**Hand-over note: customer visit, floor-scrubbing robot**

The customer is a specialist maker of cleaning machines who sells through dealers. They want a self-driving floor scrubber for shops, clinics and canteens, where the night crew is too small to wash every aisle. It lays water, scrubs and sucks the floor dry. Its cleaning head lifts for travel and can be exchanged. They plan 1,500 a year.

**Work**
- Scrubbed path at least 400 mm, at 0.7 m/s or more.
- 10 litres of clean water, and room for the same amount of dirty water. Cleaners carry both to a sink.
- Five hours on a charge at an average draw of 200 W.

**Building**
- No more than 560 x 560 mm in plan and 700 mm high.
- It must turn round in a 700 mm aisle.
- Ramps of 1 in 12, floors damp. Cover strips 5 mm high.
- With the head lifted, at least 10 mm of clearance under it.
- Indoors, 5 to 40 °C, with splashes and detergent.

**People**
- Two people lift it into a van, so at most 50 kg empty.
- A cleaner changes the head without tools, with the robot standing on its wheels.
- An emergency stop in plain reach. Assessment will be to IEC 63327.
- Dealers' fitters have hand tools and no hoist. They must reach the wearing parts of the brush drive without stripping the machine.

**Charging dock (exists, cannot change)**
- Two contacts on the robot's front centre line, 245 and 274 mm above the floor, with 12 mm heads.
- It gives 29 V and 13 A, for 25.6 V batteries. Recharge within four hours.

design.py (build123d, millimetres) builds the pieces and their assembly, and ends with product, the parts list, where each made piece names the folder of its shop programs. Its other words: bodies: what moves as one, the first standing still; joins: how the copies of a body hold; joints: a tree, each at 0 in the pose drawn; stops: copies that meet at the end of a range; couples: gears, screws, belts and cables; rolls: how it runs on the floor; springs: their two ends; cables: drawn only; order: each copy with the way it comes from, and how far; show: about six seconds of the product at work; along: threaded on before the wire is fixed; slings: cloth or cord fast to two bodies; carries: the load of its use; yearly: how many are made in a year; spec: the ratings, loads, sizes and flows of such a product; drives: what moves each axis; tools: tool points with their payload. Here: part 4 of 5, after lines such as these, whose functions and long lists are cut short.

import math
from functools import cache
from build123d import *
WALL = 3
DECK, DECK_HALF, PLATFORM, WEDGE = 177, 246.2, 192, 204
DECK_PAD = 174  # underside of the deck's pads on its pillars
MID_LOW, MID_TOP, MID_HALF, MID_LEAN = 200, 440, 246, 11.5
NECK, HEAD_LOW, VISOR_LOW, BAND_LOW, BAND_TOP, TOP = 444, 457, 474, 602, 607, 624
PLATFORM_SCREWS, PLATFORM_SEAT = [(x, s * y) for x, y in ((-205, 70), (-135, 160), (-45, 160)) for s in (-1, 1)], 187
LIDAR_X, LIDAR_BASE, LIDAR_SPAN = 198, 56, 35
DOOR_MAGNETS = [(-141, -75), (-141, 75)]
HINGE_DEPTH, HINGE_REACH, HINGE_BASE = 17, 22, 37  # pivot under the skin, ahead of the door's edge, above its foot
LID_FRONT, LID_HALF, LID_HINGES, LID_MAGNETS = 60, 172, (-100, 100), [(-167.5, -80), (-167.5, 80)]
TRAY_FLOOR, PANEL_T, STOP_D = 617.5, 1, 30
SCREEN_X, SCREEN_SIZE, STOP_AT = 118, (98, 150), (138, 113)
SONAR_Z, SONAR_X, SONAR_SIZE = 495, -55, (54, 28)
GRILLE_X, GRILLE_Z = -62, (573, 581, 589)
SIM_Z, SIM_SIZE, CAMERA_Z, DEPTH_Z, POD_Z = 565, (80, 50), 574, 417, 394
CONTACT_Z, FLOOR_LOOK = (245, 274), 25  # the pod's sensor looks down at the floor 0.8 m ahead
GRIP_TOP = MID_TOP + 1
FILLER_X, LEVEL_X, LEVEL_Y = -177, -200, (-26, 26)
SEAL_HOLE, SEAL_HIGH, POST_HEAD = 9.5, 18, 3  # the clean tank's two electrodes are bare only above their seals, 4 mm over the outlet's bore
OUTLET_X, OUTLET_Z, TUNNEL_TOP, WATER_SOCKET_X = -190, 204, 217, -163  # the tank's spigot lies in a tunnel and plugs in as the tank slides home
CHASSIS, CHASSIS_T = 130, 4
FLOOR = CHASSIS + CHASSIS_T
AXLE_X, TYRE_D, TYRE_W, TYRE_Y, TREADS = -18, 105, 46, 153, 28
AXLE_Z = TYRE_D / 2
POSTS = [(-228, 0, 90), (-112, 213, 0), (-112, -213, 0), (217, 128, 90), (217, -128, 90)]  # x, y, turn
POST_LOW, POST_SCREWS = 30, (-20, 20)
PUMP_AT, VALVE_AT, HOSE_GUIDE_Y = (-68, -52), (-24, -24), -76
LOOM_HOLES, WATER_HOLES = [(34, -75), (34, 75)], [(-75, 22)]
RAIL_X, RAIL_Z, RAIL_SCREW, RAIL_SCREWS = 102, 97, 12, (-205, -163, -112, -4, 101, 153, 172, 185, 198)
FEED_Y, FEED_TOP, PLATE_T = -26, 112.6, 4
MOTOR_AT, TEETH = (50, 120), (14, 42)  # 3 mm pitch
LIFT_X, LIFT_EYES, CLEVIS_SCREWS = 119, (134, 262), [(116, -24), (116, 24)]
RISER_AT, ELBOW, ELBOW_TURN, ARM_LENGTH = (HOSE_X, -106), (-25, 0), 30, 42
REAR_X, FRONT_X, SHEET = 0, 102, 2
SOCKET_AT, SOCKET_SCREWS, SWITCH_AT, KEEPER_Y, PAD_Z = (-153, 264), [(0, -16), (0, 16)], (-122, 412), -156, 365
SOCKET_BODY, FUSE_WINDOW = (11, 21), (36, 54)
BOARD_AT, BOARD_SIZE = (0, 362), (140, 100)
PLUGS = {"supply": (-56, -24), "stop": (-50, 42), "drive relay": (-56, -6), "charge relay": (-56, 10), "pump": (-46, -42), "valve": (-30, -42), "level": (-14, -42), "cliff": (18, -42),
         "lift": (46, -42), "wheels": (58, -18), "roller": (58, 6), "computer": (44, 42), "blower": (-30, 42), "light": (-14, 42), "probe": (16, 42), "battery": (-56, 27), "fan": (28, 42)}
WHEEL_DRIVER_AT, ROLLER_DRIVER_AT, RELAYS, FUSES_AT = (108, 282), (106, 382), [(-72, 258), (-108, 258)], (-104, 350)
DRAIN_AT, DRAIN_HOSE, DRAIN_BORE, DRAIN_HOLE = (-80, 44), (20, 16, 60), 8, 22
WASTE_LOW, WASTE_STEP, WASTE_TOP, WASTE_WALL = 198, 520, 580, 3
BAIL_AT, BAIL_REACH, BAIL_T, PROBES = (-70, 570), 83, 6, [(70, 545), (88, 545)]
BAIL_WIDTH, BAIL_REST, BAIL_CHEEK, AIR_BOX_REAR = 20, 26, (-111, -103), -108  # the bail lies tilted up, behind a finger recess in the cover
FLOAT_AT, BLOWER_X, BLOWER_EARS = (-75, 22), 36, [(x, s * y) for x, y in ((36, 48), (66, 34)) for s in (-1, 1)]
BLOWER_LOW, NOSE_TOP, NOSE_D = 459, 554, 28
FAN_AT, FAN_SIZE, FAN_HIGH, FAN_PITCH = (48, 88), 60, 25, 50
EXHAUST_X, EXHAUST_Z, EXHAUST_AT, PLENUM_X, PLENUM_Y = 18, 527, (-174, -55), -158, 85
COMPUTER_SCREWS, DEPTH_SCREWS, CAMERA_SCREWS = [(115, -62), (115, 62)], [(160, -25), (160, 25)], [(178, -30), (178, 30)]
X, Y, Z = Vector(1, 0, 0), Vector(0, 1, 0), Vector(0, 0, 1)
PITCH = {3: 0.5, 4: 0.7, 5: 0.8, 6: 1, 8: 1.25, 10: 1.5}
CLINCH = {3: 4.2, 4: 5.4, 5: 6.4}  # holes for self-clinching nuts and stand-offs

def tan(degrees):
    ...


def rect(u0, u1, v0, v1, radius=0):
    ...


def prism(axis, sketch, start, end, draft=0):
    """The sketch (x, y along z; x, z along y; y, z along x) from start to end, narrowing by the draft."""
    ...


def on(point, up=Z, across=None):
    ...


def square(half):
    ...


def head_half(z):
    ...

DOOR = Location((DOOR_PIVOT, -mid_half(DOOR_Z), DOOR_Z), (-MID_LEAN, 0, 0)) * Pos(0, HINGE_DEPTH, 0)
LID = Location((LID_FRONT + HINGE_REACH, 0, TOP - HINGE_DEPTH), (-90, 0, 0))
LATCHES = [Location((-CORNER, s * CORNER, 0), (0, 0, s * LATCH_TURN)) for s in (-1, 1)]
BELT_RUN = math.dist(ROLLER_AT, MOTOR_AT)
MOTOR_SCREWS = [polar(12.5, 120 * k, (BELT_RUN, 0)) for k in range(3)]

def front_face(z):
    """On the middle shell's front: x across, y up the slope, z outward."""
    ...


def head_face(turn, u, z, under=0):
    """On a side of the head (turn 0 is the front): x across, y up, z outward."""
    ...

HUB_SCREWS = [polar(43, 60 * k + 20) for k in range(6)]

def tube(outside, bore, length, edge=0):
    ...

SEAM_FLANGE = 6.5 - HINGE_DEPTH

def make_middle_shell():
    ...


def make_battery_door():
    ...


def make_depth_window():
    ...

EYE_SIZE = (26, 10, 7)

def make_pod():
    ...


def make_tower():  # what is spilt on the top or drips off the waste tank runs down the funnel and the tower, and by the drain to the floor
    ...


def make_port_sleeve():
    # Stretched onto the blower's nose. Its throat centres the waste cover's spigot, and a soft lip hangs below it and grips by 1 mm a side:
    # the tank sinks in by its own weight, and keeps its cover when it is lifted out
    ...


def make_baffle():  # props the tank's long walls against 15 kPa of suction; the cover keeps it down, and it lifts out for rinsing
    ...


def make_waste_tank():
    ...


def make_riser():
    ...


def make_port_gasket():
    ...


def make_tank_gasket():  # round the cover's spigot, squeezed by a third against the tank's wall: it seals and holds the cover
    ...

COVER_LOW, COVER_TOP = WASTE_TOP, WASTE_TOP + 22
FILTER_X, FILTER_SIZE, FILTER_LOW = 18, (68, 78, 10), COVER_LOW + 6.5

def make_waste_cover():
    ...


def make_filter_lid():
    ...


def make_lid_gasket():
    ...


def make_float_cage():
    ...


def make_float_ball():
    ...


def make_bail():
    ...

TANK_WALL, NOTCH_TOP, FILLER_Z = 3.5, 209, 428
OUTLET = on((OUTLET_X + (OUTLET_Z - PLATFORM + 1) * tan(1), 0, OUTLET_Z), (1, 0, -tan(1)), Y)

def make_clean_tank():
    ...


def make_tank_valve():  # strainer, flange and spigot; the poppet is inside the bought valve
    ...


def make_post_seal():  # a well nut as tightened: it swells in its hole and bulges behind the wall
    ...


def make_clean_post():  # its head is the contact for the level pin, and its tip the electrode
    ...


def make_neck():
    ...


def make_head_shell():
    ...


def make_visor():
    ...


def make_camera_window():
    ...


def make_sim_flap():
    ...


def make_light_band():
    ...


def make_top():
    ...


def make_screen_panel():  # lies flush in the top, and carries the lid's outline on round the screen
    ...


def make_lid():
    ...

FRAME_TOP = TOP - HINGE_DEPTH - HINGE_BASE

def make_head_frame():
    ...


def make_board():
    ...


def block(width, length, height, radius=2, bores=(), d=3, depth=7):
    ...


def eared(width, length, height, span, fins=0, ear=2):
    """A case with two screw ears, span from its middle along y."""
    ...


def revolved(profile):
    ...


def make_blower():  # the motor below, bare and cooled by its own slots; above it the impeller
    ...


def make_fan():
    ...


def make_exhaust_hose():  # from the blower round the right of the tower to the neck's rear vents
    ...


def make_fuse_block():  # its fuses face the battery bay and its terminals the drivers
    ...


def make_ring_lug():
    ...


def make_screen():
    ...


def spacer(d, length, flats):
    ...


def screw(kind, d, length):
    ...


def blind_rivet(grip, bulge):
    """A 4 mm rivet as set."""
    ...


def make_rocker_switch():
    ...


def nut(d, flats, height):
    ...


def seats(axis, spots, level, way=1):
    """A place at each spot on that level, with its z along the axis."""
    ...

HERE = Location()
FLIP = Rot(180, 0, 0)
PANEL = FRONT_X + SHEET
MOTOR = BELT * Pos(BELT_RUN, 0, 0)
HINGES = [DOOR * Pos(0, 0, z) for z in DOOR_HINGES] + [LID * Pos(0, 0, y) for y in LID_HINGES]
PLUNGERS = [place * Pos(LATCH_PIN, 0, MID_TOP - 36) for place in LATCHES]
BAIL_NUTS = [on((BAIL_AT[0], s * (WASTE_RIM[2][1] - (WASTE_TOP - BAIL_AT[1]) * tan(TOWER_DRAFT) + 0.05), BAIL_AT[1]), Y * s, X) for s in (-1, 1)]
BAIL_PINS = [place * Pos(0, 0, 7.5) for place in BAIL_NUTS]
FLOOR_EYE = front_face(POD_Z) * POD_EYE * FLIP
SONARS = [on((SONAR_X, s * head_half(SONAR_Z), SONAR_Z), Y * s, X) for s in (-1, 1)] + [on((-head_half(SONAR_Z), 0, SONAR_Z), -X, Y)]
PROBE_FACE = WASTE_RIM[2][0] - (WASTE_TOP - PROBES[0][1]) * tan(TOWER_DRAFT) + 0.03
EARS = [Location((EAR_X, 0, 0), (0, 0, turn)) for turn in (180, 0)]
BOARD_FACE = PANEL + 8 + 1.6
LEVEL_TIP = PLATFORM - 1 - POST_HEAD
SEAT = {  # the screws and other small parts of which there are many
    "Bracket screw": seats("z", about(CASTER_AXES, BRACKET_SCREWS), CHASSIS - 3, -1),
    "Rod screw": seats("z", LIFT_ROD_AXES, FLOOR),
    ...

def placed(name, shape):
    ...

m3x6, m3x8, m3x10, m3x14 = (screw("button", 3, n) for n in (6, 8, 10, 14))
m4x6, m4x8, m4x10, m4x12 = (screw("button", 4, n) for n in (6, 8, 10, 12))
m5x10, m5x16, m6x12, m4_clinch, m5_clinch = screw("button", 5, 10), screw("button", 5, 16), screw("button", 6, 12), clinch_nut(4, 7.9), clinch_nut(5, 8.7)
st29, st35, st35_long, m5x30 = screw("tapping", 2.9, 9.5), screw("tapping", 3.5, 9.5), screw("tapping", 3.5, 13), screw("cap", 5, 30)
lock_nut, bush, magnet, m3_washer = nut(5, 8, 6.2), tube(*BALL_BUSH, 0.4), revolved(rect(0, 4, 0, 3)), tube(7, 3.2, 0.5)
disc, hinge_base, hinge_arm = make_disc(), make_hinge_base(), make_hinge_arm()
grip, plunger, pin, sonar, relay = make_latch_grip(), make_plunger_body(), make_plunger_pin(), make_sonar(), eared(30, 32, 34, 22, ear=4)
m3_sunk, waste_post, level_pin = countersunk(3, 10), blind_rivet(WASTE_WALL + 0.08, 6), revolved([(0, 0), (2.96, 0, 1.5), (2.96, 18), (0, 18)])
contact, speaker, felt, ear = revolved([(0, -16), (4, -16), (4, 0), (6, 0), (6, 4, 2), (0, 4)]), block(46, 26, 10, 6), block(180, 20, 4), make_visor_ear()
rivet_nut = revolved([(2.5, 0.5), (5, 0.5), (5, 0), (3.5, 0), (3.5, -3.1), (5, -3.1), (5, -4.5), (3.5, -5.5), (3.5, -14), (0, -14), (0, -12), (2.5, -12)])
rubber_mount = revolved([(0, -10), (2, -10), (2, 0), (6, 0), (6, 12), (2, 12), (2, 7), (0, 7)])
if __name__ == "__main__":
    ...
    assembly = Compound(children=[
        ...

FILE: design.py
        on((FRONT_X, *SOCKET_AT), -X, Y) * block(*SOCKET_BODY, 22, 1),  # Battery plug-1
        on((FRONT_X, *SWITCH_AT), -X, Y) * make_rocker_switch(),  # Main switch-1
        on((PANEL, *WHEEL_DRIVER_AT), X, Y) * eared(70, 80, 28, 46, 8, 4),  # Wheel driver-1
        on((PANEL, *ROLLER_DRIVER_AT), X, Y) * eared(50, 70, 24, 41, 6, 4),  # Roller driver-1
        on((PANEL, *FUSES_AT), X, Y) * make_fuse_block(),  # Fuse block-1
        *[p * relay for p in seats("x", RELAYS, PANEL)],  # Relay
        *placed("Panel screw", m4x8),  # Panel screw
        *placed("Actuator screw", m4x6),  # Actuator screw
        *placed("Board standoff", tube(CLINCH[3], 3, 10)),  # Board standoff
        on((PANEL + 8, *BOARD_AT), X, Y) * make_board(),  # Control board-1
        *placed("Board screw", m3x6),  # Board screw
        DOOR * make_battery_door(),  # Battery door-1
        *[p * hinge_base for p in HINGES],  # Hinge base
        *[p * hinge_arm for p in HINGES],  # Hinge arm
        *placed("Arm screw", st29),  # Arm screw
        *placed("Hinge screw", m4x8),  # Hinge screw
        *[p * magnet for p in [DOOR * q for q in seats("y", DOOR_MAGNETS, WALL - HINGE_DEPTH)] + seats("z", LID_MAGNETS, TOP - WALL, -1)],  # Door magnet
        *[p * m3_washer for p in [DOOR * q for q in seats("y", DOOR_MAGNETS, SEAM_FLANGE, -1)] + seats("z", LID_MAGNETS, TRAY_FLOOR)],  # Strike
        HERE * make_middle_shell(),  # Middle shell-1
        front_face(DEPTH_Z) * make_depth_window(),  # Depth window-1
        front_face(POD_Z) * make_pod(),  # Pod-1
        FLOOR_EYE * block(*EYE_SIZE, 1),  # Floor sensor-1
        *[front_face(z) * contact for z in CONTACT_Z],  # Charging contact
        *placed("Contact washer", tube(16, 8.4, 1.6)),  # Contact washer
        *placed("Contact nut", nut(8, 13, 4)),  # Contact nut
        *placed("Ring lug", make_ring_lug()),  # Ring lug
        *placed("Lug washer", tube(16, 8.4, 0.5)),  # Lug washer

        HERE * make_tower(),  # Tower-1
        *placed("Tower screw", m4x12),  # Tower screw
        Pos(*RISER_AT, PLATFORM + WALL) * make_port_gasket(),  # Port gasket-1
        Pos(*DRAIN_AT, CHASSIS - 6) * tube(*DRAIN_HOSE),  # Drain hose-1
        Pos(BLOWER_X, 0, 0) * make_port_sleeve(),  # Port sleeve-1
        HERE * make_waste_tank(),  # Waste tank-1
        HERE * make_baffle(),  # Baffle-1
        Pos(*RISER_AT, WASTE_LOW - 1.2) * make_riser(),  # Riser-1
        Location((BAIL_AT[0], 0, BAIL_AT[1]), (0, BAIL_REST, 0)) * make_bail(),  # Bail-1
        *[p * FLIP * tube(8, 5.2, 7) for p in BAIL_PINS],  # Bail spacer
        *[p * m5x16 for p in BAIL_PINS],  # Bail screw
        *[p * rivet_nut for p in BAIL_NUTS],  # Bail nut
        Pos(0, 0, WASTE_TOP - 4) * make_tank_gasket(),  # Tank gasket-1
        HERE * make_waste_cover(),  # Waste cover-1
        Pos(*FLOAT_AT, COVER_LOW) * make_float_cage(),  # Float cage-1
        Pos(*FLOAT_AT, COVER_LOW - 39) * make_float_ball(),  # Float ball-1
        Pos(FILTER_X, 0, FILTER_LOW) * block(*FILTER_SIZE, 5),  # HEPA filter-1
        Pos(0, 0, COVER_TOP) * make_lid_gasket(),  # Lid gasket-1
        Pos(0, 0, COVER_TOP) * make_filter_lid(),  # Filter lid-1
        *placed("Filter screw", st29),  # Filter screw
        HERE * make_clean_tank(),  # Clean tank-1
        Pos(FILLER_X, 0, FILLER_Z) * revolved([(0, -7), (11.5, -7), (12.4, -5), (12.4, 0), (16, 0), (16, 8, 2), (0, 8)]),  # Filler cap-1
        OUTLET * make_tank_valve(),  # Tank valve-1
        *placed("Post seal", make_post_seal()),  # Post seal
        *placed("Clean post", make_clean_post()),  # Clean post
        *[p * waste_post for p in seats("x", PROBES, PROBE_FACE)],  # Waste post
        *[p * grip for p in LATCHES],  # Latch grip
        *placed("Latch rivet", blind_rivet(GRIP_TOP - MID_TOP + WALL + TANK_WALL, 10)),  # Latch rivet
        *[p * plunger for p in PLUNGERS],  # Plunger body
        *[p * pin for p in PLUNGERS],  # Plunger pin

        HERE * make_neck(),  # Neck-1
        *placed("Shell screw", st35_long),  # Shell screw
        *placed("Neck screw", m4x10),  # Neck screw
        *placed("Pillar insert", revolved(rect(2, 2.5, -8, 0))),  # Pillar insert
        *placed("Head pillar", spacer(4, 160, 7)),  # Head pillar
        on((DEPTH_SCREWS[0][0], 0, NECK), -Z, X) * block(25, 90, 38, 4, [(0, y) for _, y in DEPTH_SCREWS]),  # Depth camera-1
        *placed("Depth camera screw", m3x8),  # Depth camera screw
        *placed("Blower mount", rubber_mount),  # Blower mount
        *placed("Mount nut", nut(4, 7, 5)),  # Mount nut
        Pos(BLOWER_X, 0, BLOWER_LOW) * make_blower(),  # Blower-1
        *placed("Blower screw", m4x6),  # Blower screw
        Pos(BLOWER_X, 0, EXHAUST_Z - 34) * tube(76, 61, 20),  # Muffler-1
        Pos(*FAN_AT, HEAD_LOW) * make_fan(),  # Fan-1
        *placed("Fan screw", screw("tapping", 3.5, 32)),  # Fan screw
        HERE * make_exhaust_hose(),  # Exhaust hose-1
        Pos(COMPUTER_SCREWS[0][0], 0, NECK + WALL) * eared(70, 108, 32, COMPUTER_SCREWS[1][1], 9),  # Computer-1
        HERE * make_head_frame(),  # Head frame-1
        Pos(CAMERA_SCREWS[0][0], 0, FRAME_TOP) * block(24, 76, 16, 3, [(0, y) for _, y in CAMERA_SCREWS]),  # Camera-1
        *placed("Camera screw", m3x6),  # Camera screw
        HERE * make_head_shell(),  # Head shell-1
        *placed("Head screw", st35_long),  # Head screw
        *placed("Band screw", st29),  # Band screw
        *[p * sonar for p in SONARS],  # Sonar
        *[head_face(90 * s, -s * GRILLE_X, GRILLE_Z[1], WALL) * FLIP * speaker for s in (-1, 1)],  # Speaker
        head_face(180, 0, SIM_Z) * make_sim_flap(),  # SIM flap-1
        head_face(180, 0, SIM_Z - 34, WALL) * FLIP * block(40, 16, 14),  # SIM socket-1
        HERE * make_visor(),  # Visor-1
        *[p * ear for p in EARS],  # Visor ear
        *placed("Ear nut", m4_clinch),  # Ear nut
        *placed("Visor screw", screw("button", 4, 25)),  # Visor screw
        head_face(0, 0, CAMERA_Z) * make_camera_window(),  # Camera window-1
        HERE * make_light_band(),  # Light band-1
        HERE * (prism("z", square(head_half(BAND_LOW) - 3.02), BAND_LOW + 2, BAND_TOP) - prism("z", square(head_half(BAND_LOW) - 5), BAND_LOW, TOP)),  # LED strip-1
        HERE * make_top(),  # Top-1
        *placed("Top screw", m4x8),  # Top screw
        Pos(0, 0, TOP - PANEL_T) * make_screen_panel(),  # Screen panel-1
        Pos(SCREEN_X, 0, TOP) * make_screen(),  # Touch screen-1
        Pos(*STOP_AT, TOP - PANEL_T) * revolved([(0, -31), (8, -31), (8, 0), (STOP_D / 2, 0), (STOP_D / 2, 1), (8, 2), (0, 2)]),  # Stop switch-1
        Pos(*STOP_AT, TOP - WALL) * FLIP * nut(16, 24, 8),  # Stop nut-1
        Pos(*STOP_AT, TOP - PANEL_T + 2) * revolved([(0, 0), (6, 0), (6, 3), (14, 3), (14, 6.4, 2.5), (0, 7)]),  # Stop button-1
        LID * make_lid(),  # Lid-1
    ])

# ---------------------------------------------------------------- product
STEEL, BLACK, ANODISED, WHITE, DARK, BRIGHT = "zinc steel", "black paint", "black anodised", "#f1efe9 plastic", "#15171b plastic", "aluminium"
MADE = {  # name: copies, material, finish
    "Chassis": (1, "mild steel S235", BLACK), "Caster bracket": (3, "steel DC01", BLACK), "Wheel rod": (4, "stainless steel 303", "stainless steel"),
    "Wheel spring": (4, "spring steel", "blackened steel"), "Wheel mount": (2, "aluminium 6061-T6", ANODISED), "Axle cap": (2, "aluminium 6061-T6", ANODISED),
    "Sensor post": (5, "aluminium 6063-T6", ANODISED), "Hose guide": (1, "steel DC01", BLACK), "Handle bracket": (2, "mild steel S235", BLACK),
    "Carrier": (1, "aluminium 6063-T6", BRIGHT), "Spray bar": (1, "PVC", DARK), "Rail lip": (2, "stainless steel 304", "stainless steel"),
    "End plate": (1, "aluminium 5052-H32", ANODISED), "Bearing boss": (1, "aluminium 6061-T6", ANODISED), "Dog shaft": (1, "stainless steel 303", "blackened steel"),
    "Belt cover": (1, "ABS", DARK), "Lift slider": (2, "aluminium 6061-T6", ANODISED), "Lift rod": (4, "hardened shaft steel", "chrome"),
    "Guide foot": (2, "aluminium 5052-H32", ANODISED), "Stop block": (2, "aluminium 5052-H32", ANODISED), "Lift clevis": (1, "steel DC01", BLACK),
    "Actuator bracket": (1, "steel DC01", BLACK), "Duct": (1, "ABS", DARK), "Duct arm": (1, "ABS", DARK), "Duct mouth": (1, "ABS", DARK),
    "Duct seal": (1, "foam", "black rubber"), "Turn catch": (1, "stainless steel 304", "stainless steel"),
    "Chamber": (1, "aluminium 6063-T6", BRIGHT), "Module end": (1, "acetal (POM)", DARK), "Module cover": (1, "aluminium 6061-T6", ANODISED),
    "Idle hub": (1, "aluminium 6061-T6", BRIGHT), "Drive cup": (1, "aluminium 6061-T6", ANODISED), "Limit bar": (1, "stainless steel 304", "stainless steel"),
    "Squeegee": (1, "rubber NR", "#2a8fb0 rubber"), "Squeegee bar": (1, "stainless steel 304", "stainless steel"),
    "Skirt": (1, "ABS", WHITE), "Rear tab": (1, "ABS", "#e6e0b4 plastic"), "Catch tab": (1, "steel DC01", "#e6e0b4 paint"),
    "Front tab": (1, "ABS", "#e6e0b4 plastic"), "Hinge tab": (1, "ABS", "#e6e0b4 plastic"),
    "Module door": (1, "ABS", DARK), "Left cover": (1, "ABS", DARK), "Disc": (2, "ABS", "#f59a4a plastic"), "Deck": (1, "ABS", "#24272c plastic"),
    "Handle": (2, "PA6-GF30", "#24272c plastic"), "Slot roof": (1, "aluminium 5052-H32", BLACK),
    "Rear bulkhead": (1, "steel DC01", BLACK), "Front bulkhead": (1, "steel DC01", BLACK), "Battery shelf": (1, "steel DC01", BLACK),
    "Battery keeper": (1, "steel DC01", BLACK), "Control board": (1, "FR4", "green plastic"), "Battery door": (1, "ABS", WHITE), "Middle shell": (1, "ABS", WHITE),
    "Depth window": (1, "acrylic", "#0b0d12 plastic"), "Pod": (1, "ABS", WHITE),
    "Tower": (1, "ABS", "#3a3d42 plastic"), "Port gasket": (1, "foam", "black rubber"), "Waste tank": (1, "PP", "#8d9298 plastic"), "Riser": (1, "PP", "#8d9298 plastic"),
    "Bail": (1, "aluminium 5052-H32", ANODISED), "Tank gasket": (1, "foam", "grey rubber"), "Lid gasket": (1, "foam", "grey rubber"), "Baffle": (1, "PP", "#8d9298 plastic"),
    "Waste cover": (1, "PP", "#55595f plastic"),
    "Filter lid": (1, "PP", "#55595f plastic"), "Clean tank": (1, "HDPE", WHITE), "Latch grip": (2, "PA6-GF30", WHITE),

    "Neck": (1, "ABS", DARK), "Head frame": (1, "steel DC01", BLACK), "Head shell": (1, "ABS", WHITE), "SIM flap": (1, "TPE", WHITE), "Visor": (1, "PC", "#090c14 plastic"),
    "Visor ear": (2, "steel DC01", BLACK), "Camera window": (1, "acrylic", "#1b2230 plastic"), "Light band": (1, "PS", "#eadfe4 plastic"), "Top": (1, "ABS", WHITE), "Lid": (1, "ABS", WHITE),
    "Rod block": (2, "aluminium 6061-T6", ANODISED), "Dog": (1, "stainless steel 303", "blackened steel"), "Dog spring": (1, "stainless steel 304", "stainless steel"),
    "Nozzle": (1, "ABS", DARK), "Front squeegee": (1, "rubber NR", "#2a8fb0 rubber"), "Tapped bar": (1, "stainless steel 304", "stainless steel"), "Screen panel": (1, "acrylic", WHITE),
    "Squeegee holder": (1, "ABS", DARK), "Squeegee guide": (2, "acetal (POM)", DARK), "Squeegee pin": (2, "stainless steel 303", "stainless steel"),
    "Squeegee spring": (2, "stainless steel 304", "stainless steel"), "Port sleeve": (1, "rubber EPDM", "black rubber"),
}
STANDARD = {
    "ISO7380 M3x6": ["Hub screw", "Belt cover screw", "Board screw", "Camera screw", "Socket screw"], "ISO7380 M3x10": ["Module end screw", "Motor screw"], "ISO7380 M3x14": ["Module cover screw"],
    "ISO7380 M3x8": ["Rail screw", "Boss screw", "Limit bar screw", "Depth camera screw"], "ISO7380 M3x20": ["Squeegee screw"], "ISO10642 M3x10": ["Nozzle screw", "Guide screw"],
    "ISO7380 M4x6": ["Underside screw", "Lidar screw", "Shelf screw", "Actuator screw", "Bulkhead screw", "Blower screw"],
    "ISO7380 M4x8": ["Pulley screw", "Dog screw", "Stub screw", "Bracket screw", "Panel screw", "Hinge screw", "Top screw", "Skirt screw"], "ISO7380 M4x10": ["Block screw", "Duct screw", "Neck screw", "Platform screw"],
    "ISO7380 M4x12": ["Post screw", "End plate screw", "Clevis screw", "Deck screw", "Tower screw"], "ISO7380 M4x25": ["Visor screw"],
    "ISO7380 M5x10": ["Handle bracket screw"], "ISO7380 M5x16": ["Handle screw", "Bail screw", "Rod block screw"],
    "ISO7380 M6x12": ["Rod screw", "Droop screw", "Foot screw"], "ISO4762 M5x25": ["Cap screw"], "ISO4762 M4x30": ["Slider screw"], "ISO4762 M5x30": ["Eye bolt"],
    "TAPPING 2.9x9.5": ["Arm screw", "Filter screw", "Left cover screw", "Band screw"], "TAPPING 3.5x9.5": ["Roof screw"], "TAPPING 3.5x13": ["Shell screw", "Head screw"],
    "TAPPING 3.5x32": ["Fan screw"], "DIN6799 3.2": ["Squeegee clip"],
    "CLINCH M4": ["Panel nut", "Neck nut", "Hinge nut", "Shelf nut", "Ear nut"], "CLINCH M5": ["Keeper nut", "Chassis nut", "Handle nut"], "STANDOFF M3x10": ["Board standoff"],
    "ISO4035 M16x1": ["Stop nut"], "ISO4035 M8": ["Contact nut"], "ISO7040 M10": ["Caster nut"], "ISO10511 M4": ["Mount nut"], "ISO7040 M5": ["Eye nut"],
    "ISO4026 M4x8": ["Bar plug"], "ISO7089 M4": ["Pulley washer", "Dog washer", "Stub washer"], "ISO7089 M8": ["Contact washer"], "DIN137 M5": ["Catch washer"], "DIN137 M8": ["Lug washer"], "SWITCH rocker": ["Main switch"],
    "ISO7089 M3": ["Strike", "Motor washer"], "ISO2338 4x45": ["Door pin"], "MAGNET 8x3": ["Door magnet"], "MAGNET 6x3": ["Cover magnet"], "INSERT M4x8": ["Pillar insert"],
    "BEARING 688": ["Dog bearing outer", "Dog bearing inner"], "BEARING 608": ["Roller bearing outer", "Roller bearing inner"],
}
# Screws of the running gear, the lift, the roller and its drive are set with thread-locker and paint-marked.
PLATED = ("Hub screw", "Cap screw", "Block screw", "Foot screw", "Deck screw", "Handle screw", "Platform screw")
WETTED = ("Bail screw", "Rail screw", "Bar plug", "Squeegee screw", "Limit bar screw", "Module end screw", "Module cover screw", "Filter screw", "Catch washer",
          "Nozzle screw", "Guide screw", "Squeegee clip", "Dog screw", "Dog washer", "Stub screw", "Stub washer", "Dog bearing outer", "Dog bearing inner", "Roller bearing outer", "Roller bearing inner")
A2 = {"finish": "stainless steel", "material": "stainless steel A2"}


def thread(male, d, start, end, at=(0, 0), pitch=None):
    return {"male": male, "d": d, "pitch": pitch or PITCH[d], "from": [*at, start], "to": [*at, end]}


def unit(name, finish, grams, material="ABS", threads=()):
    return {"bought": name, "finish": finish, "material": material, "grams": grams, **({"threads": list(threads)} if threads else {})}


def pillar(d, length):
    return unit(f"hex spacer M{d} x {length}, male-female", STEEL, round(0.021 * d * d * length, 1), "steel", [thread(True, d, 0, -1.5 * d), thread(False, d, length, length - min(length - 1, 10))])


CASTER, HUB = "swivel castor 70 x 32, M10 stem, sealed ball bearings, 50 kg", "hub motor 105 mm, brushless 24 V 100 W, Hall sensors and 1024-line encoder"
ACTUATOR, ROLLER_MOTOR = "linear actuator 24 V 15 W, 25 mm stroke, 250 N, self-locking, limit switches and position potentiometer", "brushless motor 42 mm, 24 V 78 W 3000 rpm, Hall sensors"
HINGE, PLUNGER, STOP = "concealed swan-neck hinge, 95 degrees with stop", "spring index plunger M10, 5 mm pin", "emergency stop button 16 mm, 2 NC contacts, 24 V 3 A"
FLOAT, BUSH, XT90 = "ball float shut-off for wet vacuums, 34 mm ball", "linear ball bushing LM10LUU 10 x 19 x 55, sealed and greased, nickel plated", "keyed battery connector XT90E with two signal pins, panel socket and plug, 50 A, 90 A peak"
UNITS = {
    "Caster stem": unit(CASTER, STEEL, 70, "steel", [thread(True, 10, 0, 15)]), "Caster fork": unit(CASTER, BLACK, 140, "steel"),
    "Caster axle": unit(CASTER, STEEL, 30, "steel"), "Caster hub": unit(CASTER, "#c9ccd0 plastic", 60, "PP"), "Caster wheel": unit(CASTER, "#a8a394 rubber", 70, "TPU"),
    "Hub stator": unit(HUB, "blackened steel", 800, "steel"), "Tyre": unit(HUB, "#5c5f60 rubber", 100, "TPU"),
    "Hub rotor": unit(HUB, BLACK, 650, "aluminium", [thread(False, 3, a, b, s) for s in HUB_SCREWS for a, b in ((0, 8), (TYRE_W, TYRE_W - 8))]),
    "Buffer": unit("rubber buffer 15 x 25, M4 stud", "black rubber", 8, "rubber", [thread(True, 4, 0, 6)]),
    "Wheel bush": unit("polymer plain bush 12 x 14 x 20", DARK, 1.2, "acetal"), "Lift bush": unit(BUSH, "stainless steel", 60, "steel"), "Droop washer": unit("washer DIN 9021 M6", "blackened steel", 2.8, "steel"),
    "Spring shim": unit("shim ring DIN 988 12 x 18 x 1", "blackened steel", 1.1, "steel"),
    "Cliff sensor": unit("infrared cliff sensor 5 V, plug-in", DARK, 10), "Grommet": unit("push-in cable bush 22 x 17", "black rubber", 3, "rubber"),
    "Pump": unit("diaphragm water pump 24 V 8 W, 0.5 l/min", DARK, 150), "Water valve": unit("solenoid water valve 24 V 3 W", "#4a4d52 plastic", 60),
    "Lidar": unit("2D lidar 12 V 3 W, 25 m", DARK, 190), "Feed barb": unit("hose barb 4 mm, M5, with nozzle tip", "brass", 2, "brass", [thread(True, 5, 0, -6)]),
    "Dog pulley": unit("timing pulley HTD 3M, 42 teeth, for a 9 mm belt, recessed, D bore 8", BRIGHT, 34, "aluminium"), "Motor pulley": unit("timing pulley HTD 3M, 14 teeth, for a 9 mm belt, flanged, D bore 5", BRIGHT, 4, "aluminium"),
    "Belt": unit("timing belt HTD 270-3M-9", "black rubber", 6, "rubber"),
    "Roller motor": unit(ROLLER_MOTOR, BLACK, 600, "steel", [thread(False, 3, -4, -10, (x - BELT_RUN, y)) for x, y in MOTOR_SCREWS]),
    "Roller motor shaft": unit(ROLLER_MOTOR, "stainless steel", 15, "steel"),
    "Actuator": unit(ACTUATOR, "#4a4d52 plastic", 260, "aluminium"), "Actuator rod": unit(ACTUATOR, "stainless steel", 50, "steel"),
    "Lift pin": unit("spring pin ISO 8752 5 x 28", "blackened steel", 2.6, "steel"),
    "Hose": {**unit("corrugated suction hose 22 mm bore, with cuff", "black rubber", 60, "TPU"), "flexible": True},
    "Exhaust hose": {**unit("wire-reinforced polyurethane hose 22 mm bore", "black rubber", 65, "TPU"), "flexible": True},
    "Drain hose": unit("EPDM hose 16 x 20, 60 long", "black rubber", 8, "rubber EPDM"),
    "Brush": unit("cylindrical scrubbing brush 80 x 440, nylon bristle in a rigid PVC tube of 40 mm bore, faced to length", "#e9e9e4 plastic", 480, "PVC"),
    "Deck pillar": pillar(4, DECK_PAD - FLOOR), "Tower pillar": pillar(4, PLATFORM - WALL - FLOOR), "Head pillar": pillar(4, 160), "Platform pillar": pillar(4, PLATFORM_SEAT - WALL - FLOOR),
    "Bearing sleeve": unit("bearing spacer 8 x 10 x 10", "stainless steel", 2, "stainless steel"), "Catch spacer": unit("stainless spacer 8 x 5.2 x 4.8", "stainless steel", 1, "stainless steel"),
    "Catch screw": unit("low-head shoulder screw 5 x 8, M4, hardened and zinc-nickel plated", STEEL, 3, "steel", [thread(True, 4, 0, -8)]),
    "Module knob": unit("knurled thumb screw DIN 464 M3 x 6", "stainless steel", 4, "stainless steel", [thread(True, 3, 0, -6)]),
    "Battery pad": unit("self-adhesive felt strip 20 x 4", "grey rubber", 5, "felt"),
    "Water socket": unit("EPDM elbow socket for an 8 mm tank spigot, with valve pin and 4 mm barb", "black rubber", 8, "rubber EPDM"),
    "Tank valve": unit("self-closing tank valve with strainer and 8 mm spigot, spin-weld fitting", "#2a8fb0 plastic", 7, "HDPE"),
    "Level pin": unit("spring contact pin 6 x 18, ball tip, 3 mm stroke", "brass", 3, "brass"),
    "Waste post": unit("sealed blind rivet 4 x 9.5, copper", "copper", 1.5, "copper") | {"set": True},
    "Clean post": unit("slotted pan head screw ISO 1580 M5 x 25, stainless", "stainless steel", 4.6, "stainless steel", [thread(True, 5, 0, -25)]),
    "Post seal": unit("EPDM well nut M5 x 21, for a 9.5 mm hole", "black rubber", 2.5, "rubber EPDM", [thread(False, 5, SEAL_HIGH - 6, SEAL_HIGH)]),
    "Latch rivet": unit("watertight tri-fold blind rivet for plastics 4 x 19, with gasket", BRIGHT, 1, "aluminium") | {"set": True},
    "Bail nut": unit("closed-end rivet nut M5, low head", "stainless steel", 2.5, "stainless steel", [thread(False, 5, 0.5, -12)]) | {"set": True},
    "Battery": unit("LiFePO4 battery 25.6 V 42 Ah 50 A with 60 A fuse, protection board, thermistor and CAN", "#2c3138 plastic", 9000),
    "Thumb screw": unit("knurled thumb screw DIN 464 M5 x 8", STEEL, 14, "steel", [thread(True, 5, 0, -8)]),
    "Battery socket": unit(XT90, "#e0b020 plastic", 12, "PA6", [thread(False, 3, 0, 3, s) for s in SOCKET_SCREWS]), "Battery plug": unit(XT90, "#e0b020 plastic", 12, "PA6"),
    "Wheel driver": unit("dual hub-motor servo driver 24 V, 2 x 15 A, CAN, with logic supply, stop input and dynamic brake", BRIGHT, 300, "aluminium"),
    "Roller driver": unit("brushless motor driver 24 V 8 A, CAN", BRIGHT, 130, "aluminium"), "Fuse block": unit("split-bus blade fuse block 32 V 80 A, rear terminals, minus bus: 20, 5 A direct; 30, 10, 10, 2 A switched", DARK, 110),
    "Relay": unit("power relay 24 V coil, 70 A", DARK, 50), "Hinge base": unit(HINGE, BLACK, 22, "zinc"), "Hinge arm": unit(HINGE, BLACK, 20, "zinc"),
    "Floor sensor": unit("time-of-flight floor sensor 5 V", "#0b0d12 plastic", 8), "Charging contact": unit("charging contact stud M8, 12 mm head, 20 A", "brass", 8, "brass", [thread(True, 8, 0, -16)]),
    "Ring lug": unit("crimp ring lug M8, 4 mm2, tinned copper", "copper", 2.5, "copper"),
    "Float cage": unit(FLOAT, DARK, 14, "PP"), "Float ball": unit(FLOAT, "#f59a4a plastic", 4, "PP"), "HEPA filter": unit("pleated HEPA filter 68 x 78 x 10 with its gasket", "#f4f4f0 plastic", 14, "card"),
    "Bail spacer": unit("stainless spacer 8 x 5.2 x 7", "stainless steel", 1, "stainless steel"), "Post bush": unit("push-in cable bush 8 x 5", "black rubber", 0.3, "rubber"),
    "Tube bush": unit("push-in cable bush 12 x 8", "black rubber", 0.6, "rubber"),
    "Filler cap": unit("vented plug cap 24 mm", "#24272c plastic", 6, "TPE"), "Plunger body": unit(PLUNGER, "stainless steel", 14, "steel", [thread(True, 10, 14, 36)]), "Plunger pin": unit(PLUNGER, WHITE, 9, "steel"),
    "Depth camera": unit("structured-light depth camera, USB 5 V 2.5 W", DARK, 110, threads=[thread(False, 3, 0, 7, (0, y)) for _, y in DEPTH_SCREWS]),
    "Camera": unit("colour camera, USB 5 V 1 W", DARK, 35, threads=[thread(False, 3, 0, 7, (0, y)) for _, y in CAMERA_SCREWS]),
    "Blower mount": unit("rubber mount 12 x 12, M4 male-female", "black rubber", 5, "rubber", [thread(True, 4, 0, -10), thread(False, 4, 12, 7)]),
    "Blower": unit("brushless bypass blower for wet air 24 V 150 W, 15 kPa, tangential outlet, with driver", "#4a4d52 plastic", 520), "Muffler": unit("open-cell foam silencer wrap 20 x 7.5", "grey rubber", 2, "foam"),
    "Fan": unit("axial fan 60 x 25, 12 V 2.4 W, 42 m3/h, 70 Pa, ball bearings", DARK, 60),
    "Computer": unit("navigation computer 12 V 20 W with inertial unit, 4G and Wi-Fi", "#4a4d52 paint", 380, "aluminium"),
    "Sonar": unit("twin ultrasonic sensor 5 V", WHITE, 22), "Speaker": unit("speaker 8 ohm 3 W", DARK, 20), "SIM socket": unit("SIM card extender", DARK, 6),
    "LED strip": unit("addressable LED strip 5 V 3 W, 3 mm", "#f4f4f0 plastic", 12), "Touch screen": unit("touch screen 6.5 inch, 5 V 3 W", "#0b0d12 plastic", 230, "glass"),
    "Stop switch": unit(STOP, "#e8c020 plastic", 18, threads=[thread(True, 16, 0, -13, pitch=1)]), "Stop button": unit(STOP, "#c0281e plastic", 5),
}
COUNT = {name: len(places) for name, places in SEAT.items()} | {name: row[0] for name, row in MADE.items()} | {
    **dict.fromkeys(["Caster stem", "Caster fork", "Caster axle", "Caster hub", "Caster wheel", "Caster nut", "Sonar"], 3), "Cliff sensor": 5, "Post bush": 5,
    **dict.fromkeys(["Droop washer", "Hinge base", "Hinge arm", "Door magnet", "Strike", "Level pin"], 4),
    **dict.fromkeys(["Waste post", "Battery pad"], 2),
    **dict.fromkeys(["Buffer", "Grommet", "Dog bearing outer", "Dog bearing inner", "Relay", "Charging contact", "Speaker", "Bail spacer", "Bail screw", "Bail nut"], 2)}


def copies(*names):
    """A piece's name stands for all its copies; (name, first, last) for some."""
    out = []
    for name in names:
        if isinstance(name, tuple):
            out += [f"{name[0]}-{k}" for k in range(name[1], name[2] + 1)]
        else:
            out += [name] if name[-1].isdigit() or name[0] == "@" else [f"{name}-{k + 1}" for k in range(COUNT.get(name, 1))]
    return out


def joined(how, *pairs):
    """Each copy of the first with its own copy of the second, or with its only one."""
    out = []
    for a, b in pairs:
        a, b = copies(a), copies(b)
        out += [[name, b[k * len(b) // len(a)], how] for k, name in enumerate(a)]
    return out


def put(names, way=None, travel=40, **more):
    step = {"put": copies(*names) if isinstance(names, list) else copies(names), **more}
    return step | ({"from": list(way), "travel": travel} if way is not None else {})


def each(name, ways, travel=30, first=1):
    return [put(f"{name}-{first + k}", way, travel) for k, way in enumerate(ways)]


def group(name, steps, way=None, travel=40, **more):
    return [{"group": name, "steps": steps}, put("@" + name, way, travel, **more)]


def hinge(name, parent, place, **more):
    return {"name": name, "type": "hinge", "on": parent, "moves": name, "at": list(place.position), "axis": list(Plane(place).z_dir), **more}


def slide(name, parent, at, axis, span, **more):
    return {"name": name, "type": "slide", "on": parent, "moves": name, "at": list(at), "axis": list(axis), "range": list(span), **more}


def cable(d, *corners, finish="black rubber", start="frame", end="frame", carried=2):
    """A cable through these corners, each rounded to four diameters or as much as there is room for; the starting body carries so many of its points."""
    p = [Vector(*c) for c in corners]
    ways = [(b - a).normalized() for a, b in zip(p, p[1:])]
    stops = [(p[0], ways[0])]
    for k in range(1, len(p) - 1):
        room = min((p[k] - p[k - 1]).length * (0.95 if k == 1 else 0.49), (p[k + 1] - p[k]).length * (0.95 if k == len(p) - 2 else 0.49))
        leg = min(4 * d * tan(ways[k - 1].get_angle(ways[k]) / 2) + 2, room)
        stops += [(p[k] - ways[k - 1] * leg, ways[k - 1]), (p[k] + ways[k] * leg, ways[k])]
    stops.append((p[-1], ways[-1]))
    bodies = [*[start] * carried, *["frame"] * (len(stops) - carried - 1), end]
    return {"d": d, "finish": finish, "through": [[body, [round(v, 2) for v in at], [round(v, 4) for v in way]] for body, (at, way) in zip(bodies, stops)]}


def socket(name, lane, along=0):
    """The last two corners of a cable that ends on this plug of the control board."""
    y, z = BOARD_AT[0] + PLUGS[name][0] + along, BOARD_AT[1] + PLUGS[name][1]
    return [(lane, y, z), (BOARD_FACE, y, z)]


def terminal(at, high, lane, dy=0, dz=0):
    """The same for a unit on the front bulkhead."""
    return [(lane, at[0] + dy, at[1] + dz), (PANEL + high, at[0] + dy, at[1] + dz)]


def port(x, y):
    """The same for the computer."""
    return [(x, y, 505), (x, y, NECK + WALL + 32)]


def loom(y, z=160, x=128):
    """Forward under the battery and up through the deck, beside the actuator."""
    return [(84, y, z), (x, y, z), (x, y, 216)]


UP, DOWN, RED, TUBE = Z, -Z, "#c0281e plastic", "#cfe3ee plastic"
DOOR_OUT = -Plane(DOOR).y_dir
NOSE = Plane(front_face(DEPTH_Z)).z_dir
MOTOR_BACK = (MOTOR * Pos(0, 0, -94)).position
SIDE = ("right", "left")
WHEEL_PITCH = math.degrees(1) / AXLE_Z

# Supply rails. Battery 25.6 V, 50 A, with its own 60 A fuse: two 8 mm2 leads > plug > socket > the fuse block's direct bus. All peaks together are 48 A.
#   Red leads carry plus and black ones minus, back to the fuse block's minus bus. Every other cable is one sheath with all the cores of its unit.
#   Drives, 25.6 V, 44 A peak: direct bus > Relay-1 (70 A) > switched bus > 30 A fuse, wheel driver (2 x 15 A peak); 10 A, roller driver (8 A); 10 A, blower (6 A).
#     Before it closes Relay-1 the board charges the switched bus, through a transistor, a 0.1 A resettable fuse, two 100 ohm 2 W resistors and the 2 A fuse. It reads
#     the bus and switches off again after 2 s, so that a short or a welded contact is found and the bus is dead. Into a short it gives 0.13 A, 1.6 W a resistor.
#   Control, 25.6 V, 5 A fuse: direct bus > main switch > control board, which makes 12 V 3 A (computer, lidar, the head's fan) and 5 V 3 A (logic, cliff sensors, light band).
#   Charging, 29 V 13 A, 20 A fuse: contacts > Relay-2 > direct bus. The dock also feeds the board through a diode, so it wakes a flat or switched-off robot;
#     the board closes Relay-2 when it reads the dock's voltage, and opens it when the battery reports over CAN that the current has ended.
# Hub motors with their encoders: wheel driver, one lead through each shaft. Roller motor with its Hall sensors: roller driver. Both drivers: CAN from the board.
# Lift actuator: the board's bridge, and its potentiometer the board's input. Pump and valve: the board's low-side switches. Blower speed: the board's PWM output.
# Stop button: its first contact feeds the coil of Relay-1, the lift bridge, the pump and the valve; its second is the wheel driver's stop input.
# Either one stops the wheels, and the computer stays on. The wheel driver's logic is fed by the board, so it stays alive and brakes by shorting the windings.
# In service it slows and turns at 0.5 m/s2 at most, and at 0.3 with both tanks empty, so that the rear casters stay down. The hub motors have no holding brakes.
# Lidar, cameras, floor sensor, sonars, screen, speakers and SIM socket: the computer. Cliff sensors and both tanks' level pins: the board.
# The leads of fan, Relay-2 and stop button end in JST XA plugs of 2, 3 and 4 poles, each the only one of its kind. Each of the board's four CAN sockets has a TVS array.
LUGS = [[tuple((place * Pos(x, 0, 2.8)).position) for x in (-22, -50)] for place in SEAT["Ring lug"]]
CABLES = [
    *[cable(d, (16, -140, z), (16, y, z), (16, y, SOCKET_AT[1] + dz), (50, SOCKET_AT[0], SOCKET_AT[1] + dz), (FRONT_X - 22, SOCKET_AT[0], SOCKET_AT[1] + dz), finish=f)
      for d, z, y, dz, f in ((6, 340, -172, 5.5, RED), (6, 354, -186, -5.5, "black rubber"), (2.5, 347, -179, 0, "grey rubber"))],
    cable(6, *terminal(SOCKET_AT, 12, 162, 0, 5.5)[::-1], *terminal(FUSES_AT, 30, 162, -16, -24), finish=RED),
    cable(6, *terminal(SOCKET_AT, 12, 170, 0, -5.5)[::-1], *terminal(FUSES_AT, 30, 170, -16, -8)),
    cable(2.5, *terminal(SOCKET_AT, 12, 140, 3)[::-1], (140, -76, 310), *socket("battery", 140), finish="grey rubber"),
    cable(2.5, *terminal(FUSES_AT, 30, 150, -14, 22)[::-1], *terminal(SWITCH_AT, 15.1, 150, -2.5), finish=RED),
    cable(2.5, *terminal(SWITCH_AT, 15.1, 132, 2.5)[::-1], (142, -96, 392), *socket("supply", 146, -2), finish=RED),
    cable(2.5, *terminal(FUSES_AT, 30, 150, 14, 22)[::-1], *socket("supply", 150, 2)),
    cable(6, *terminal(FUSES_AT, 30, 168, 8, -24)[::-1], *terminal(RELAYS[0], 34, 168, -7, 8), finish=RED),
    cable(6, *terminal(RELAYS[0], 34, 178, 7, -8)[::-1], *terminal(FUSES_AT, 30, 178, 16, -18), finish=RED),
    cable(4, *terminal(FUSES_AT, 30, 176, -4, -24)[::-1], *terminal(RELAYS[1], 34, 176, -7, 8), finish=RED),
    cable(5, *terminal(FUSES_AT, 30, 186, 6, -14)[::-1], *terminal(WHEEL_DRIVER_AT, 28, 186, -28, 10), finish=RED),
    cable(5, *terminal(FUSES_AT, 30, 192, 14, -8)[::-1], *terminal(WHEEL_DRIVER_AT, 28, 192, -28, 20)),
    *[cable(3, *terminal(FUSES_AT, 30, 172, dy, 14)[::-1], *terminal(ROLLER_DRIVER_AT, 24, 172, 14, dy - 22), finish=f) for dy, f in ((2, RED), (7, "black rubber"))],
    cable(2, *terminal(FUSES_AT, 30, 148, 17, 0)[::-1], *socket("drive relay", 148, 2), finish=RED),
    cable(4, *LUGS[1], *terminal(RELAYS[1], 34, 196, 7, 8), finish=RED),
    cable(2.5, *terminal(RELAYS[1], 34, 162, 11, 12)[::-1], *socket("charge relay", 162, 2), finish=RED),
    cable(4, *LUGS[0], (203, -80, 290), *terminal(FUSES_AT, 30, 184, -4, -8)),
    cable(2.5, *terminal(RELAYS[0], 34, 152, 7, 8)[::-1], *socket("drive relay", 152)),
    cable(2.5, *terminal(RELAYS[1], 34, 158, -7, -8)[::-1], *socket("charge relay", 158)),
    cable(3, *terminal(WHEEL_DRIVER_AT, 28, 148, -14, 30)[::-1], *socket("wheels", 148)),
    cable(3, *terminal(ROLLER_DRIVER_AT, 24, 144, -7, 10)[::-1], *socket("roller", 144)),
    cable(5, (AXLE_X, -119, AXLE_Z), (AXLE_X, -84, AXLE_Z), (31, -79, 108), (31, -79, 156), *loom(-54, 156), *terminal(WHEEL_DRIVER_AT, 28, 176, -14, -20), start="right mount"),
    cable(5, (AXLE_X, 119, AXLE_Z), (AXLE_X, 84, AXLE_Z), (31, 75, 108), (31, 75, 156), *loom(55, 156), *terminal(WHEEL_DRIVER_AT, 28, 168, 14, -10), start="left mount"),
    cable(5, tuple(MOTOR_BACK), (MOTOR_AT[0], 104, MOTOR_AT[1]), (MOTOR_AT[0], 104, 172), (MOTOR_AT[0], 48, 172), *loom(48, 172, 120), *terminal(ROLLER_DRIVER_AT, 24, 182, 0, -20),
          start="carrier", carried=3),  # it rises through the chassis's window with the carrier, and bows above it
    cable(4, (LIFT_X + 13, 26, 238), (150, 26, 238), *socket("lift", 150)),
    cable(3, (PUMP_AT[0] + 15, -66, 113), (0, -66, 113), (37, -71, 113), (37, -71, 166), *loom(-48, 166), *socket("pump", 146)),
    cable(3, (VALVE_AT[0] + 11, VALVE_AT[1], 120), (31, VALVE_AT[1], 120), (31, -71, 120), (31, -71, 172), *loom(-42, 172), *socket("valve", 150)),
    cable(3, (POSTS[0][0], 0, POST_LOW + 14), (POSTS[0][0], 0, 146), (-150, 59, 146), (-30, 59, 162), *loom(44, 162, 131), *socket("cliff", 152, -5)),
    cable(3, (*POSTS[1][:2], POST_LOW + 14), (*POSTS[1][:2], 152), (-70, 64, 168), (20, 64, 168), *loom(51, 168, 131), *socket("cliff", 156, -2.5)),
    cable(3, (*POSTS[2][:2], POST_LOW + 14), (*POSTS[2][:2], 152), (-66, -160, 160), (-66, -56, 168), (20, -56, 168), *loom(-37, 180), *socket("cliff", 160)),
    *[cable(3, (x, y, POST_LOW + 14), (x, y, 152), (128, y * 0.55, 152), (128, y * 0.42, 216), *socket("cliff", 164, k)) for (x, y, _), k in zip(POSTS[3:], (2.5, 5))],
    cable(4, (LIDAR_X - 28, -20, 150), (131, -24, 170), (131, -24, 216), (188, -85, 300), (145, -92, 420), (145, -92, 505), *port(136, -40)),
    *[cable(2, (LEVEL_X, y, LEVEL_TIP - 18), (LEVEL_X, y, 156), (-90, -48, 172), (20, -52, 172), *loom(-30, 186, 124), *socket("level", 142, y / 20)) for y in LEVEL_Y],
    *[cable(2, (PROBE_FACE + 19, y, z), (145, y, z), (145, 85 + (y - 79) / 3, 430), *socket("probe", 138, (y - 79) / 7)) for y, z in PROBES],
    cable(4, *port(136, 40)[::-1], (151, 80, 505), (151, 80, 420), *socket("computer", 140)),
    cable(3, (*STOP_AT, TOP - 32), (*STOP_AT, 578), (145, 100, 530), (140, -80, 530), (140, -80, 425), *socket("stop", 140)),
    cable(3, (BLOWER_X + 32, 0, 533), (110, 0, 533), (151, -82, 520), (151, -82, 410), *terminal(FUSES_AT, 30, 164, 4, 4), finish=RED),
    cable(3, (BLOWER_X + 32, 0, 537), (110, -2, 537), (153, -87, 522), (153, -87, 410), *terminal(FUSES_AT, 30, 160, 14, 8)),
    cable(2.5, (BLOWER_X + 31, -8, 526), (100, -30, 526), (145, -77, 515), (145, -77, 425), *socket("blower", 136)),
    cable(2.5, (FAN_AT[0] + FAN_SIZE / 2, 80, 478), (140, 80, 478), (140, 80, 425), *socket("fan", 134)),
    cable(2.5, (150, -178, 605.5), (140, -140, 590), (139, -88, 520), (139, -88, 425), *socket("light", 132)),
    cable(3, (160, 45, 425), (160, 64, 425), (149, 91, 425), (149, 91, 505), *port(122, 40)),
    cable(2.5, tuple((FLOOR_EYE * Pos(0, 0, EYE_SIZE[2])).position), (205, 0, POD_Z - 17), (180, 0, POD_Z - 17), (180, 86, 400), (139, 90, 420), (139, 90, 505), *port(108, 40)),
    cable(3, (CAMERA_SCREWS[0][0], 38, 578), (CAMERA_SCREWS[0][0], 60, 578), (170, 60, 505), *port(143, 20)),
    cable(3, (150, -60, TOP - 11), (150, -60, 530), *port(143, -20)),
    *[cable(2.5, (SONAR_X, s * (head_half(SONAR_Z) - 14), SONAR_Z), (SONAR_X, s * 168, SONAR_Z), (110, s * 168, 505), (138, s * 110, 505), *port(129, s * 30)) for s in (-1, 1)],
    *[cable(1.5, (GRILLE_X + 23, s * 193, GRILLE_Z[1] + k), (90, s * 180, 560 + k), (138, s * 130, 512 + k), *port(115, s * 22 - s * k), finish=f)
      for s in (-1, 1) for k, f in ((-1.5, "black rubber"), (1.5, RED))],
    *[cable(2.5, (x, 0, z), (-166, 0, z), (-166, 112, z), (-110, 174, z), (110, 174, z), (140, 120, 512), *port(101, y))
      for y, x, z in ((12, 14 - head_half(SONAR_Z), SONAR_Z), (24, 17 - head_half(SIM_Z - 34), SIM_Z - 34))],
    # water tubes 6 x 4: tank > pump > valve > spray bar
    cable(6, (WATER_SOCKET_X, 0, PLATFORM - 18), (WATER_SOCKET_X, 0, 150), (-120, 22, 160), (*WATER_HOLES[0], 160), (*WATER_HOLES[0], 106), (PUMP_AT[0] - 7, -10, 106), finish=TUBE),
    cable(6, (PUMP_AT[0] + 7, -10, 106), (PUMP_AT[0] + 7, 20, 106), (VALVE_AT[0], 20, 110), (VALVE_AT[0], VALVE_AT[1] + 16, 110), finish=TUBE),
    cable(6, (VALVE_AT[0], VALVE_AT[1] - 16, 110), (VALVE_AT[0], -79, 110), (37, -79, 110), (37, -79, 178), (RAIL_X - 6, FEED_Y, 178), (RAIL_X, FEED_Y, FEED_TOP + 12), finish=TUBE, end="carrier"),
]

ORDER = [
    put("Chassis"), put("Chassis nut", DOWN, 10), put("Lidar", DOWN, 90), put("Lidar screw", DOWN, 15),
    *[s for k in (1, 2, 3) for s in group(f"caster {k}", [
        put(f"Caster bracket-{k}"), put([f"Caster {p}-{k}" for p in ("stem", "fork", "axle", "hub", "wheel")], DOWN), put(f"Caster nut-{k}", UP)], DOWN)], put("Bracket screw", DOWN, 15),
    put(["Grommet", "Post bush", "Tube bush"], UP, 10), put("Buffer", DOWN),
    *[s for k in (1, 2) for s in group(f"rods {k}", [put(f"Rod block-{k}"), put(("Wheel rod", 2 * k - 1, 2 * k), DOWN, 30)], UP, 110)], put("Rod block screw", DOWN, 30), put("Wheel spring", DOWN, 110), put("Spring shim", DOWN, 80),
    *[s for k, way in ((1, -Y), (2, Y)) for s in (
        *group(f"mount {k}", [put(f"Wheel mount-{k}"), *each("Wheel bush", (DOWN, UP) * 2, first=4 * k - 3)], DOWN, 60),
        *group(f"wheel {k}", [put([f"Hub stator-{k}", f"Hub rotor-{k}", f"Tyre-{k}"]), put(("Hub screw", 12 * k - 11, 12 * k - 6), -way, 10), put(("Hub screw", 12 * k - 5, 12 * k), way, 10)], DOWN, 60))],
    put("Droop washer", DOWN), put("Droop screw", DOWN), put("Axle cap", DOWN), put("Cap screw", DOWN),
    put(["Pump", "Water valve", "Hose guide"], DOWN), put("Underside screw", DOWN, 15),
    *group("carrier", [
        put("Carrier"), *group("spray bar", [put("Spray bar"), *each("Bar plug", (-Y, Y), 10)], Y, 470), put("Feed barb", UP), put("Rail lip", DOWN, 70), put("Rail screw", DOWN, 15),
        *group("roller drive", [
            put("End plate"),
            *group("dog", [put("Bearing boss"), put(["Dog bearing outer-1", "Dog bearing inner-1"], -Y), put("Bearing sleeve", Y), put(["Dog bearing outer-2", "Dog bearing inner-2"], Y), put("Dog shaft", -Y, 50),
                           *[put(name, -Y, 30) for name in ("Dog spring", "Dog", "Dog washer", "Dog screw")]], -Y),
            put(["Roller motor", "Roller motor shaft"], -Y), put(["Boss screw", "Motor washer"], Y, 15), put("Motor screw", Y, 15),
            put(["Dog pulley", "Motor pulley"], Y), put("Pulley washer", Y), put("Pulley screw", Y),
            put("Belt", in_place="wound"),  # the endless belt goes on with both pulleys, before the motor is shifted and tightened
            put("Belt cover", Y), put("Belt cover screw", Y, 15)], Y, 110),
        put("End plate screw", Y, 20),
        *[s for k in (1, 2) for s in group(f"slider {k}", [put(f"Lift slider-{k}"), put(("Lift bush", 2 * k - 1, 2 * k), DOWN, 60)], X)], put("Slider screw", X, 45),
        put("Lift clevis", UP), put("Clevis screw", UP), *group("duct", [put("Duct"), put("Duct arm", -X), put("Duct mouth", X), put("Duct seal", X)], -X), put("Duct screw", -X, 15),
        *[put(name, -Y, 25) for name in ("Catch spacer", "Turn catch", "Catch washer", "Catch screw")],
        *group("actuator", [put(["Actuator", "Actuator rod"]), put("Actuator bracket", UP), put("Eye bolt", Y), put("Eye nut", -Y, 12)], UP), put("Lift pin", X, 30)], DOWN, 320),
    put("Lift rod", DOWN, 100), put("Rod screw", UP, 20),
    *[s for k in (1, 2) for s in group(f"foot {k}", [put(f"Guide foot-{k}"), put(f"Stop block-{k}", UP), put(("Block screw", 4 * k - 3, 4 * k), DOWN, 20)], DOWN)], put("Foot screw", DOWN),
    put("Sensor post", DOWN), put("Post screw", UP, 20), put("Cliff sensor", DOWN),
    *[s for k in (1, 2) for s in group(f"handle bracket {k}", [put(f"Handle bracket-{k}"), put(("Handle nut", 2 * k - 1, 2 * k), DOWN, 10)], UP)], put("Handle bracket screw", UP, 15),
    put(["Deck pillar", "Platform pillar", "Tower pillar"], UP),
    *group("deck", [put("Deck"), put("Water socket", UP), put(("Level pin", 1, 2), UP)], UP, 120), put(["Deck screw", "Platform screw"], UP, 20), put("Handle", UP), put("Handle screw", UP, 25),
    put("Slot roof", UP, 90), put("Roof screw", UP, 15),
    *group("rear bulkhead", [put("Rear bulkhead"), put(("Neck nut", 1, 2), DOWN, 10), put("Battery pad-1", X, 10)], UP, 150),
    *group("front bulkhead", [put("Front bulkhead"), put(("Neck nut", 3, 6), DOWN, 10), put(["Panel nut", "Board standoff", "Battery pad-2"], -X, 15), put(("Hinge nut", 1, 4), -DOOR_OUT, 10)], UP, 150),
    put("Bulkhead screw", UP, 320),
    *group("shelf", [put("Battery shelf"), put("Keeper nut", DOWN, 10), *each("Shelf nut", (X, X, -X, -X), 10)], -Y, 360), put(("Shelf screw", 1, 2), -X, 15), put(("Shelf screw", 3, 4), X, 15),
    put(["Wheel driver", "Roller driver", "Fuse block", "Relay", "Battery socket"], X), put(["Panel screw", "Actuator screw"], X, 15), put(["Main switch", "Socket screw"], -X, 25),
    put("Control board", X), put("Board screw", X, 15),
    put("Battery", -Y, 380), put("Battery keeper", -Y), put("Thumb screw", UP, 15), put("Battery plug", -X, 15), put(("Strike", 1, 2), DOOR_OUT, 10),
    *group("battery door", [put("Battery door"), put(("Door magnet", 1, 2), -DOOR_OUT), *[put([f"Hinge base-{k}", f"Hinge arm-{k}"], -DOOR_OUT) for k in (1, 2)],
                            put(("Arm screw", 1, 4), -DOOR_OUT, 15)], DOOR_OUT, 70), put(("Hinge screw", 1, 4), DOOR_OUT, 12),
    *group("middle shell", [put("Middle shell"), *group("pod", [put("Pod"), put("Floor sensor", -NOSE)], NOSE), put(["Depth window", "Charging contact"], NOSE),
                            *[put(names, -NOSE) for names in ("Contact washer", ("Contact nut", 1, 2), "Ring lug", "Lug washer", ("Contact nut", 3, 4))]], X, 270),
    *group("clean tank", [put("Clean tank"), put("Tank valve", Plane(OUTLET).z_dir, 70), put("Post seal", DOWN), put("Clean post", DOWN), put("Filler cap", UP),
                          *[s for k in (1, 2) for s in group(f"latch {k}", [put(f"Latch grip-{k}"), put([f"Plunger body-{k}", f"Plunger pin-{k}"], DOWN, 60)], UP, 70)],
                          put("Latch rivet", UP, 20)], -X, 220),
    *group("neck", [put("Neck"), put(["Pillar insert", "Blower mount"], UP), put(["Mount nut", "Depth camera"], DOWN), put("Depth camera screw", UP, 15),
                    put("Fan", UP), put("Fan screw", UP)], UP, 170),
    put("Shell screw", UP), put(("Neck screw", 1, 2), UP),
    *group("head shell", [put("Head shell"), *each("Sonar", (-Y, Y, -X)), *each("Speaker", (Y, -Y)), put("SIM flap", -X), put("SIM socket", X)], UP, 180), put("Head screw", UP, 170),
    *each("Band screw", [Plane(place).z_dir for place in SEAT["Band screw"]], 15),
    *group("blower", [put("Blower"), put("Muffler", in_place="wound")], UP, 170), put("Blower screw", UP, 170), put("Exhaust hose", in_place="threaded"),
    *group("tower", [put("Tower"), put(("Level pin", 3, 4), X), put("Port gasket", UP, 430)], UP, 450), put("Tower screw", UP, 430), put("Port sleeve", UP, 80),
    put("Hose", in_place="threaded"), put("Drain hose", DOWN, 190),
    put("Computer", UP, 170), put(("Neck screw", 5, 6), UP, 170),
    *group("head frame", [put("Head frame"), put(("Hinge nut", 5, 8), DOWN, 10), put("Camera", UP), put("Camera screw", DOWN, 15)], UP, 170), put(("Neck screw", 3, 4), UP, 170),
    put("Head pillar", UP, 170),
    *group("light band", [put("Light band"), put("LED strip", UP)], UP),
    *group("waste tank", [
        put("Waste tank"), put("Riser", DOWN, 60), put("Baffle", UP, 390), put("Waste post", X), *each("Bail nut", (-Y, Y), 20),
        *group("waste cover", [put("Waste cover"), put("Tank gasket", DOWN), put(["Float cage", "Float ball"], DOWN), put(["HEPA filter", "Lid gasket"], UP), put("Filter lid", UP),
                               put("Filter screw", UP, 15)], UP, 90),
        put("Bail", -X, 100), *each("Bail spacer", (-Y, Y)), *each("Bail screw", (-Y, Y))], UP, 430),
    *group("top", [put("Top"), put(("Strike", 3, 4), UP), put(["Stop switch", "Stop button"], UP), put("Stop nut", DOWN)], UP, 70), put("Top screw", UP, 15),
    *group("visor", [put("Visor"), put("Camera window", X), *[s for k, way in ((1, Y), (2, -Y)) for s in group(f"ear {k}", [put(f"Visor ear-{k}"), put(f"Ear nut-{k}", DOWN, 10)], way)]], X, 230),
    put("Visor screw", UP, 30),
    *group("lid", [put("Lid"), put(("Door magnet", 3, 4), DOWN), *[put([f"Hinge base-{k}", f"Hinge arm-{k}"], DOWN) for k in (3, 4)], put(("Arm screw", 5, 8), DOWN, 15)],
           path=[[0, 0, 7], [-50, 0, 0], [0, 0, 70]]),
    put(("Hinge screw", 5, 8), UP, 70), put("Screen panel", UP), put("Touch screen", UP),
    put("Skirt", DOWN, 190), put("Skirt screw", DOWN, 130),
    put(["Rear tab", "Front tab"], DOWN), *group("left cover", [put("Left cover"), put("Disc-2", Y)], Y, 50), put("Left cover screw", DOWN, 15),
    *group("module door", [put("Module door"), put("Disc-1", -Y), put("Cover magnet-1", Y)], -Y), put("Hinge tab", DOWN), put("Door pin", DOWN),
    put("Catch tab", path=[[0, 2, 0], [0, 0, -40]]),
    *group("module", [
        put("Chamber"), put("Nozzle", DOWN, 70), put("Nozzle screw", -X, 15),
        *group("squeegee", [
            put("Squeegee holder"), put("Squeegee pin", UP, 20),
            *[s for k in (1, 2) for s in group(f"guide {k}", [put(f"Squeegee guide-{k}"), put(f"Squeegee spring-{k}", X, 15)], UP)], put("Squeegee clip", X, 15),
            put("Squeegee", -X), put("Squeegee bar", -X), put("Front squeegee", X), put("Tapped bar", X), put("Squeegee screw", -X, 25)], DOWN, 70),
        put("Guide screw", -X, 15),
        put("Module end", Y), put("Module end screw", Y, 15),
        *group("roller", [
            put("Brush"), put("Idle hub", -Y), put("Drive cup", Y, 50),
            *group("module cover", [put("Module cover"), put(["Roller bearing outer", "Roller bearing inner"], -Y), put("Limit bar", -Y), put(["Limit bar screw", "Module knob"], -Y, 15)], -Y),
            put("Stub washer", -Y, 15), put("Stub screw", -Y, 15)], -Y, 470),
        put("Module cover screw", -Y, 20)], -Y, 60),
]

MODULE = copies("Chamber", "Module end", "Module cover", "Module end screw", "Module cover screw", "Roller bearing outer", "Limit bar", "Limit bar screw", "Module knob",
                "Nozzle", "Nozzle screw", "Squeegee guide", "Guide screw", "Squeegee spring")
MODULE_SQUEEGEE = copies("Squeegee holder", "Squeegee pin", "Squeegee clip", "Squeegee", "Front squeegee", "Squeegee bar", "Tapped bar", "Squeegee screw")
MODULE_ROLLER = copies("Brush", "Idle hub", "Drive cup", "Roller bearing inner", "Stub washer", "Stub screw")

product = {
    "name": "Floor-scrubbing robot",
    "yearly": 1500,
    "pieces": {**{name: {"folder": name.lower().replace(" ", "_"), "material": material, "finish": finish} for name, (_, material, finish) in MADE.items()},
               **{name: {"bought": size} | ({"finish": STEEL} if name in PLATED else A2 if name in WETTED else {}) for size, names in STANDARD.items() for name in names}, **UNITS},
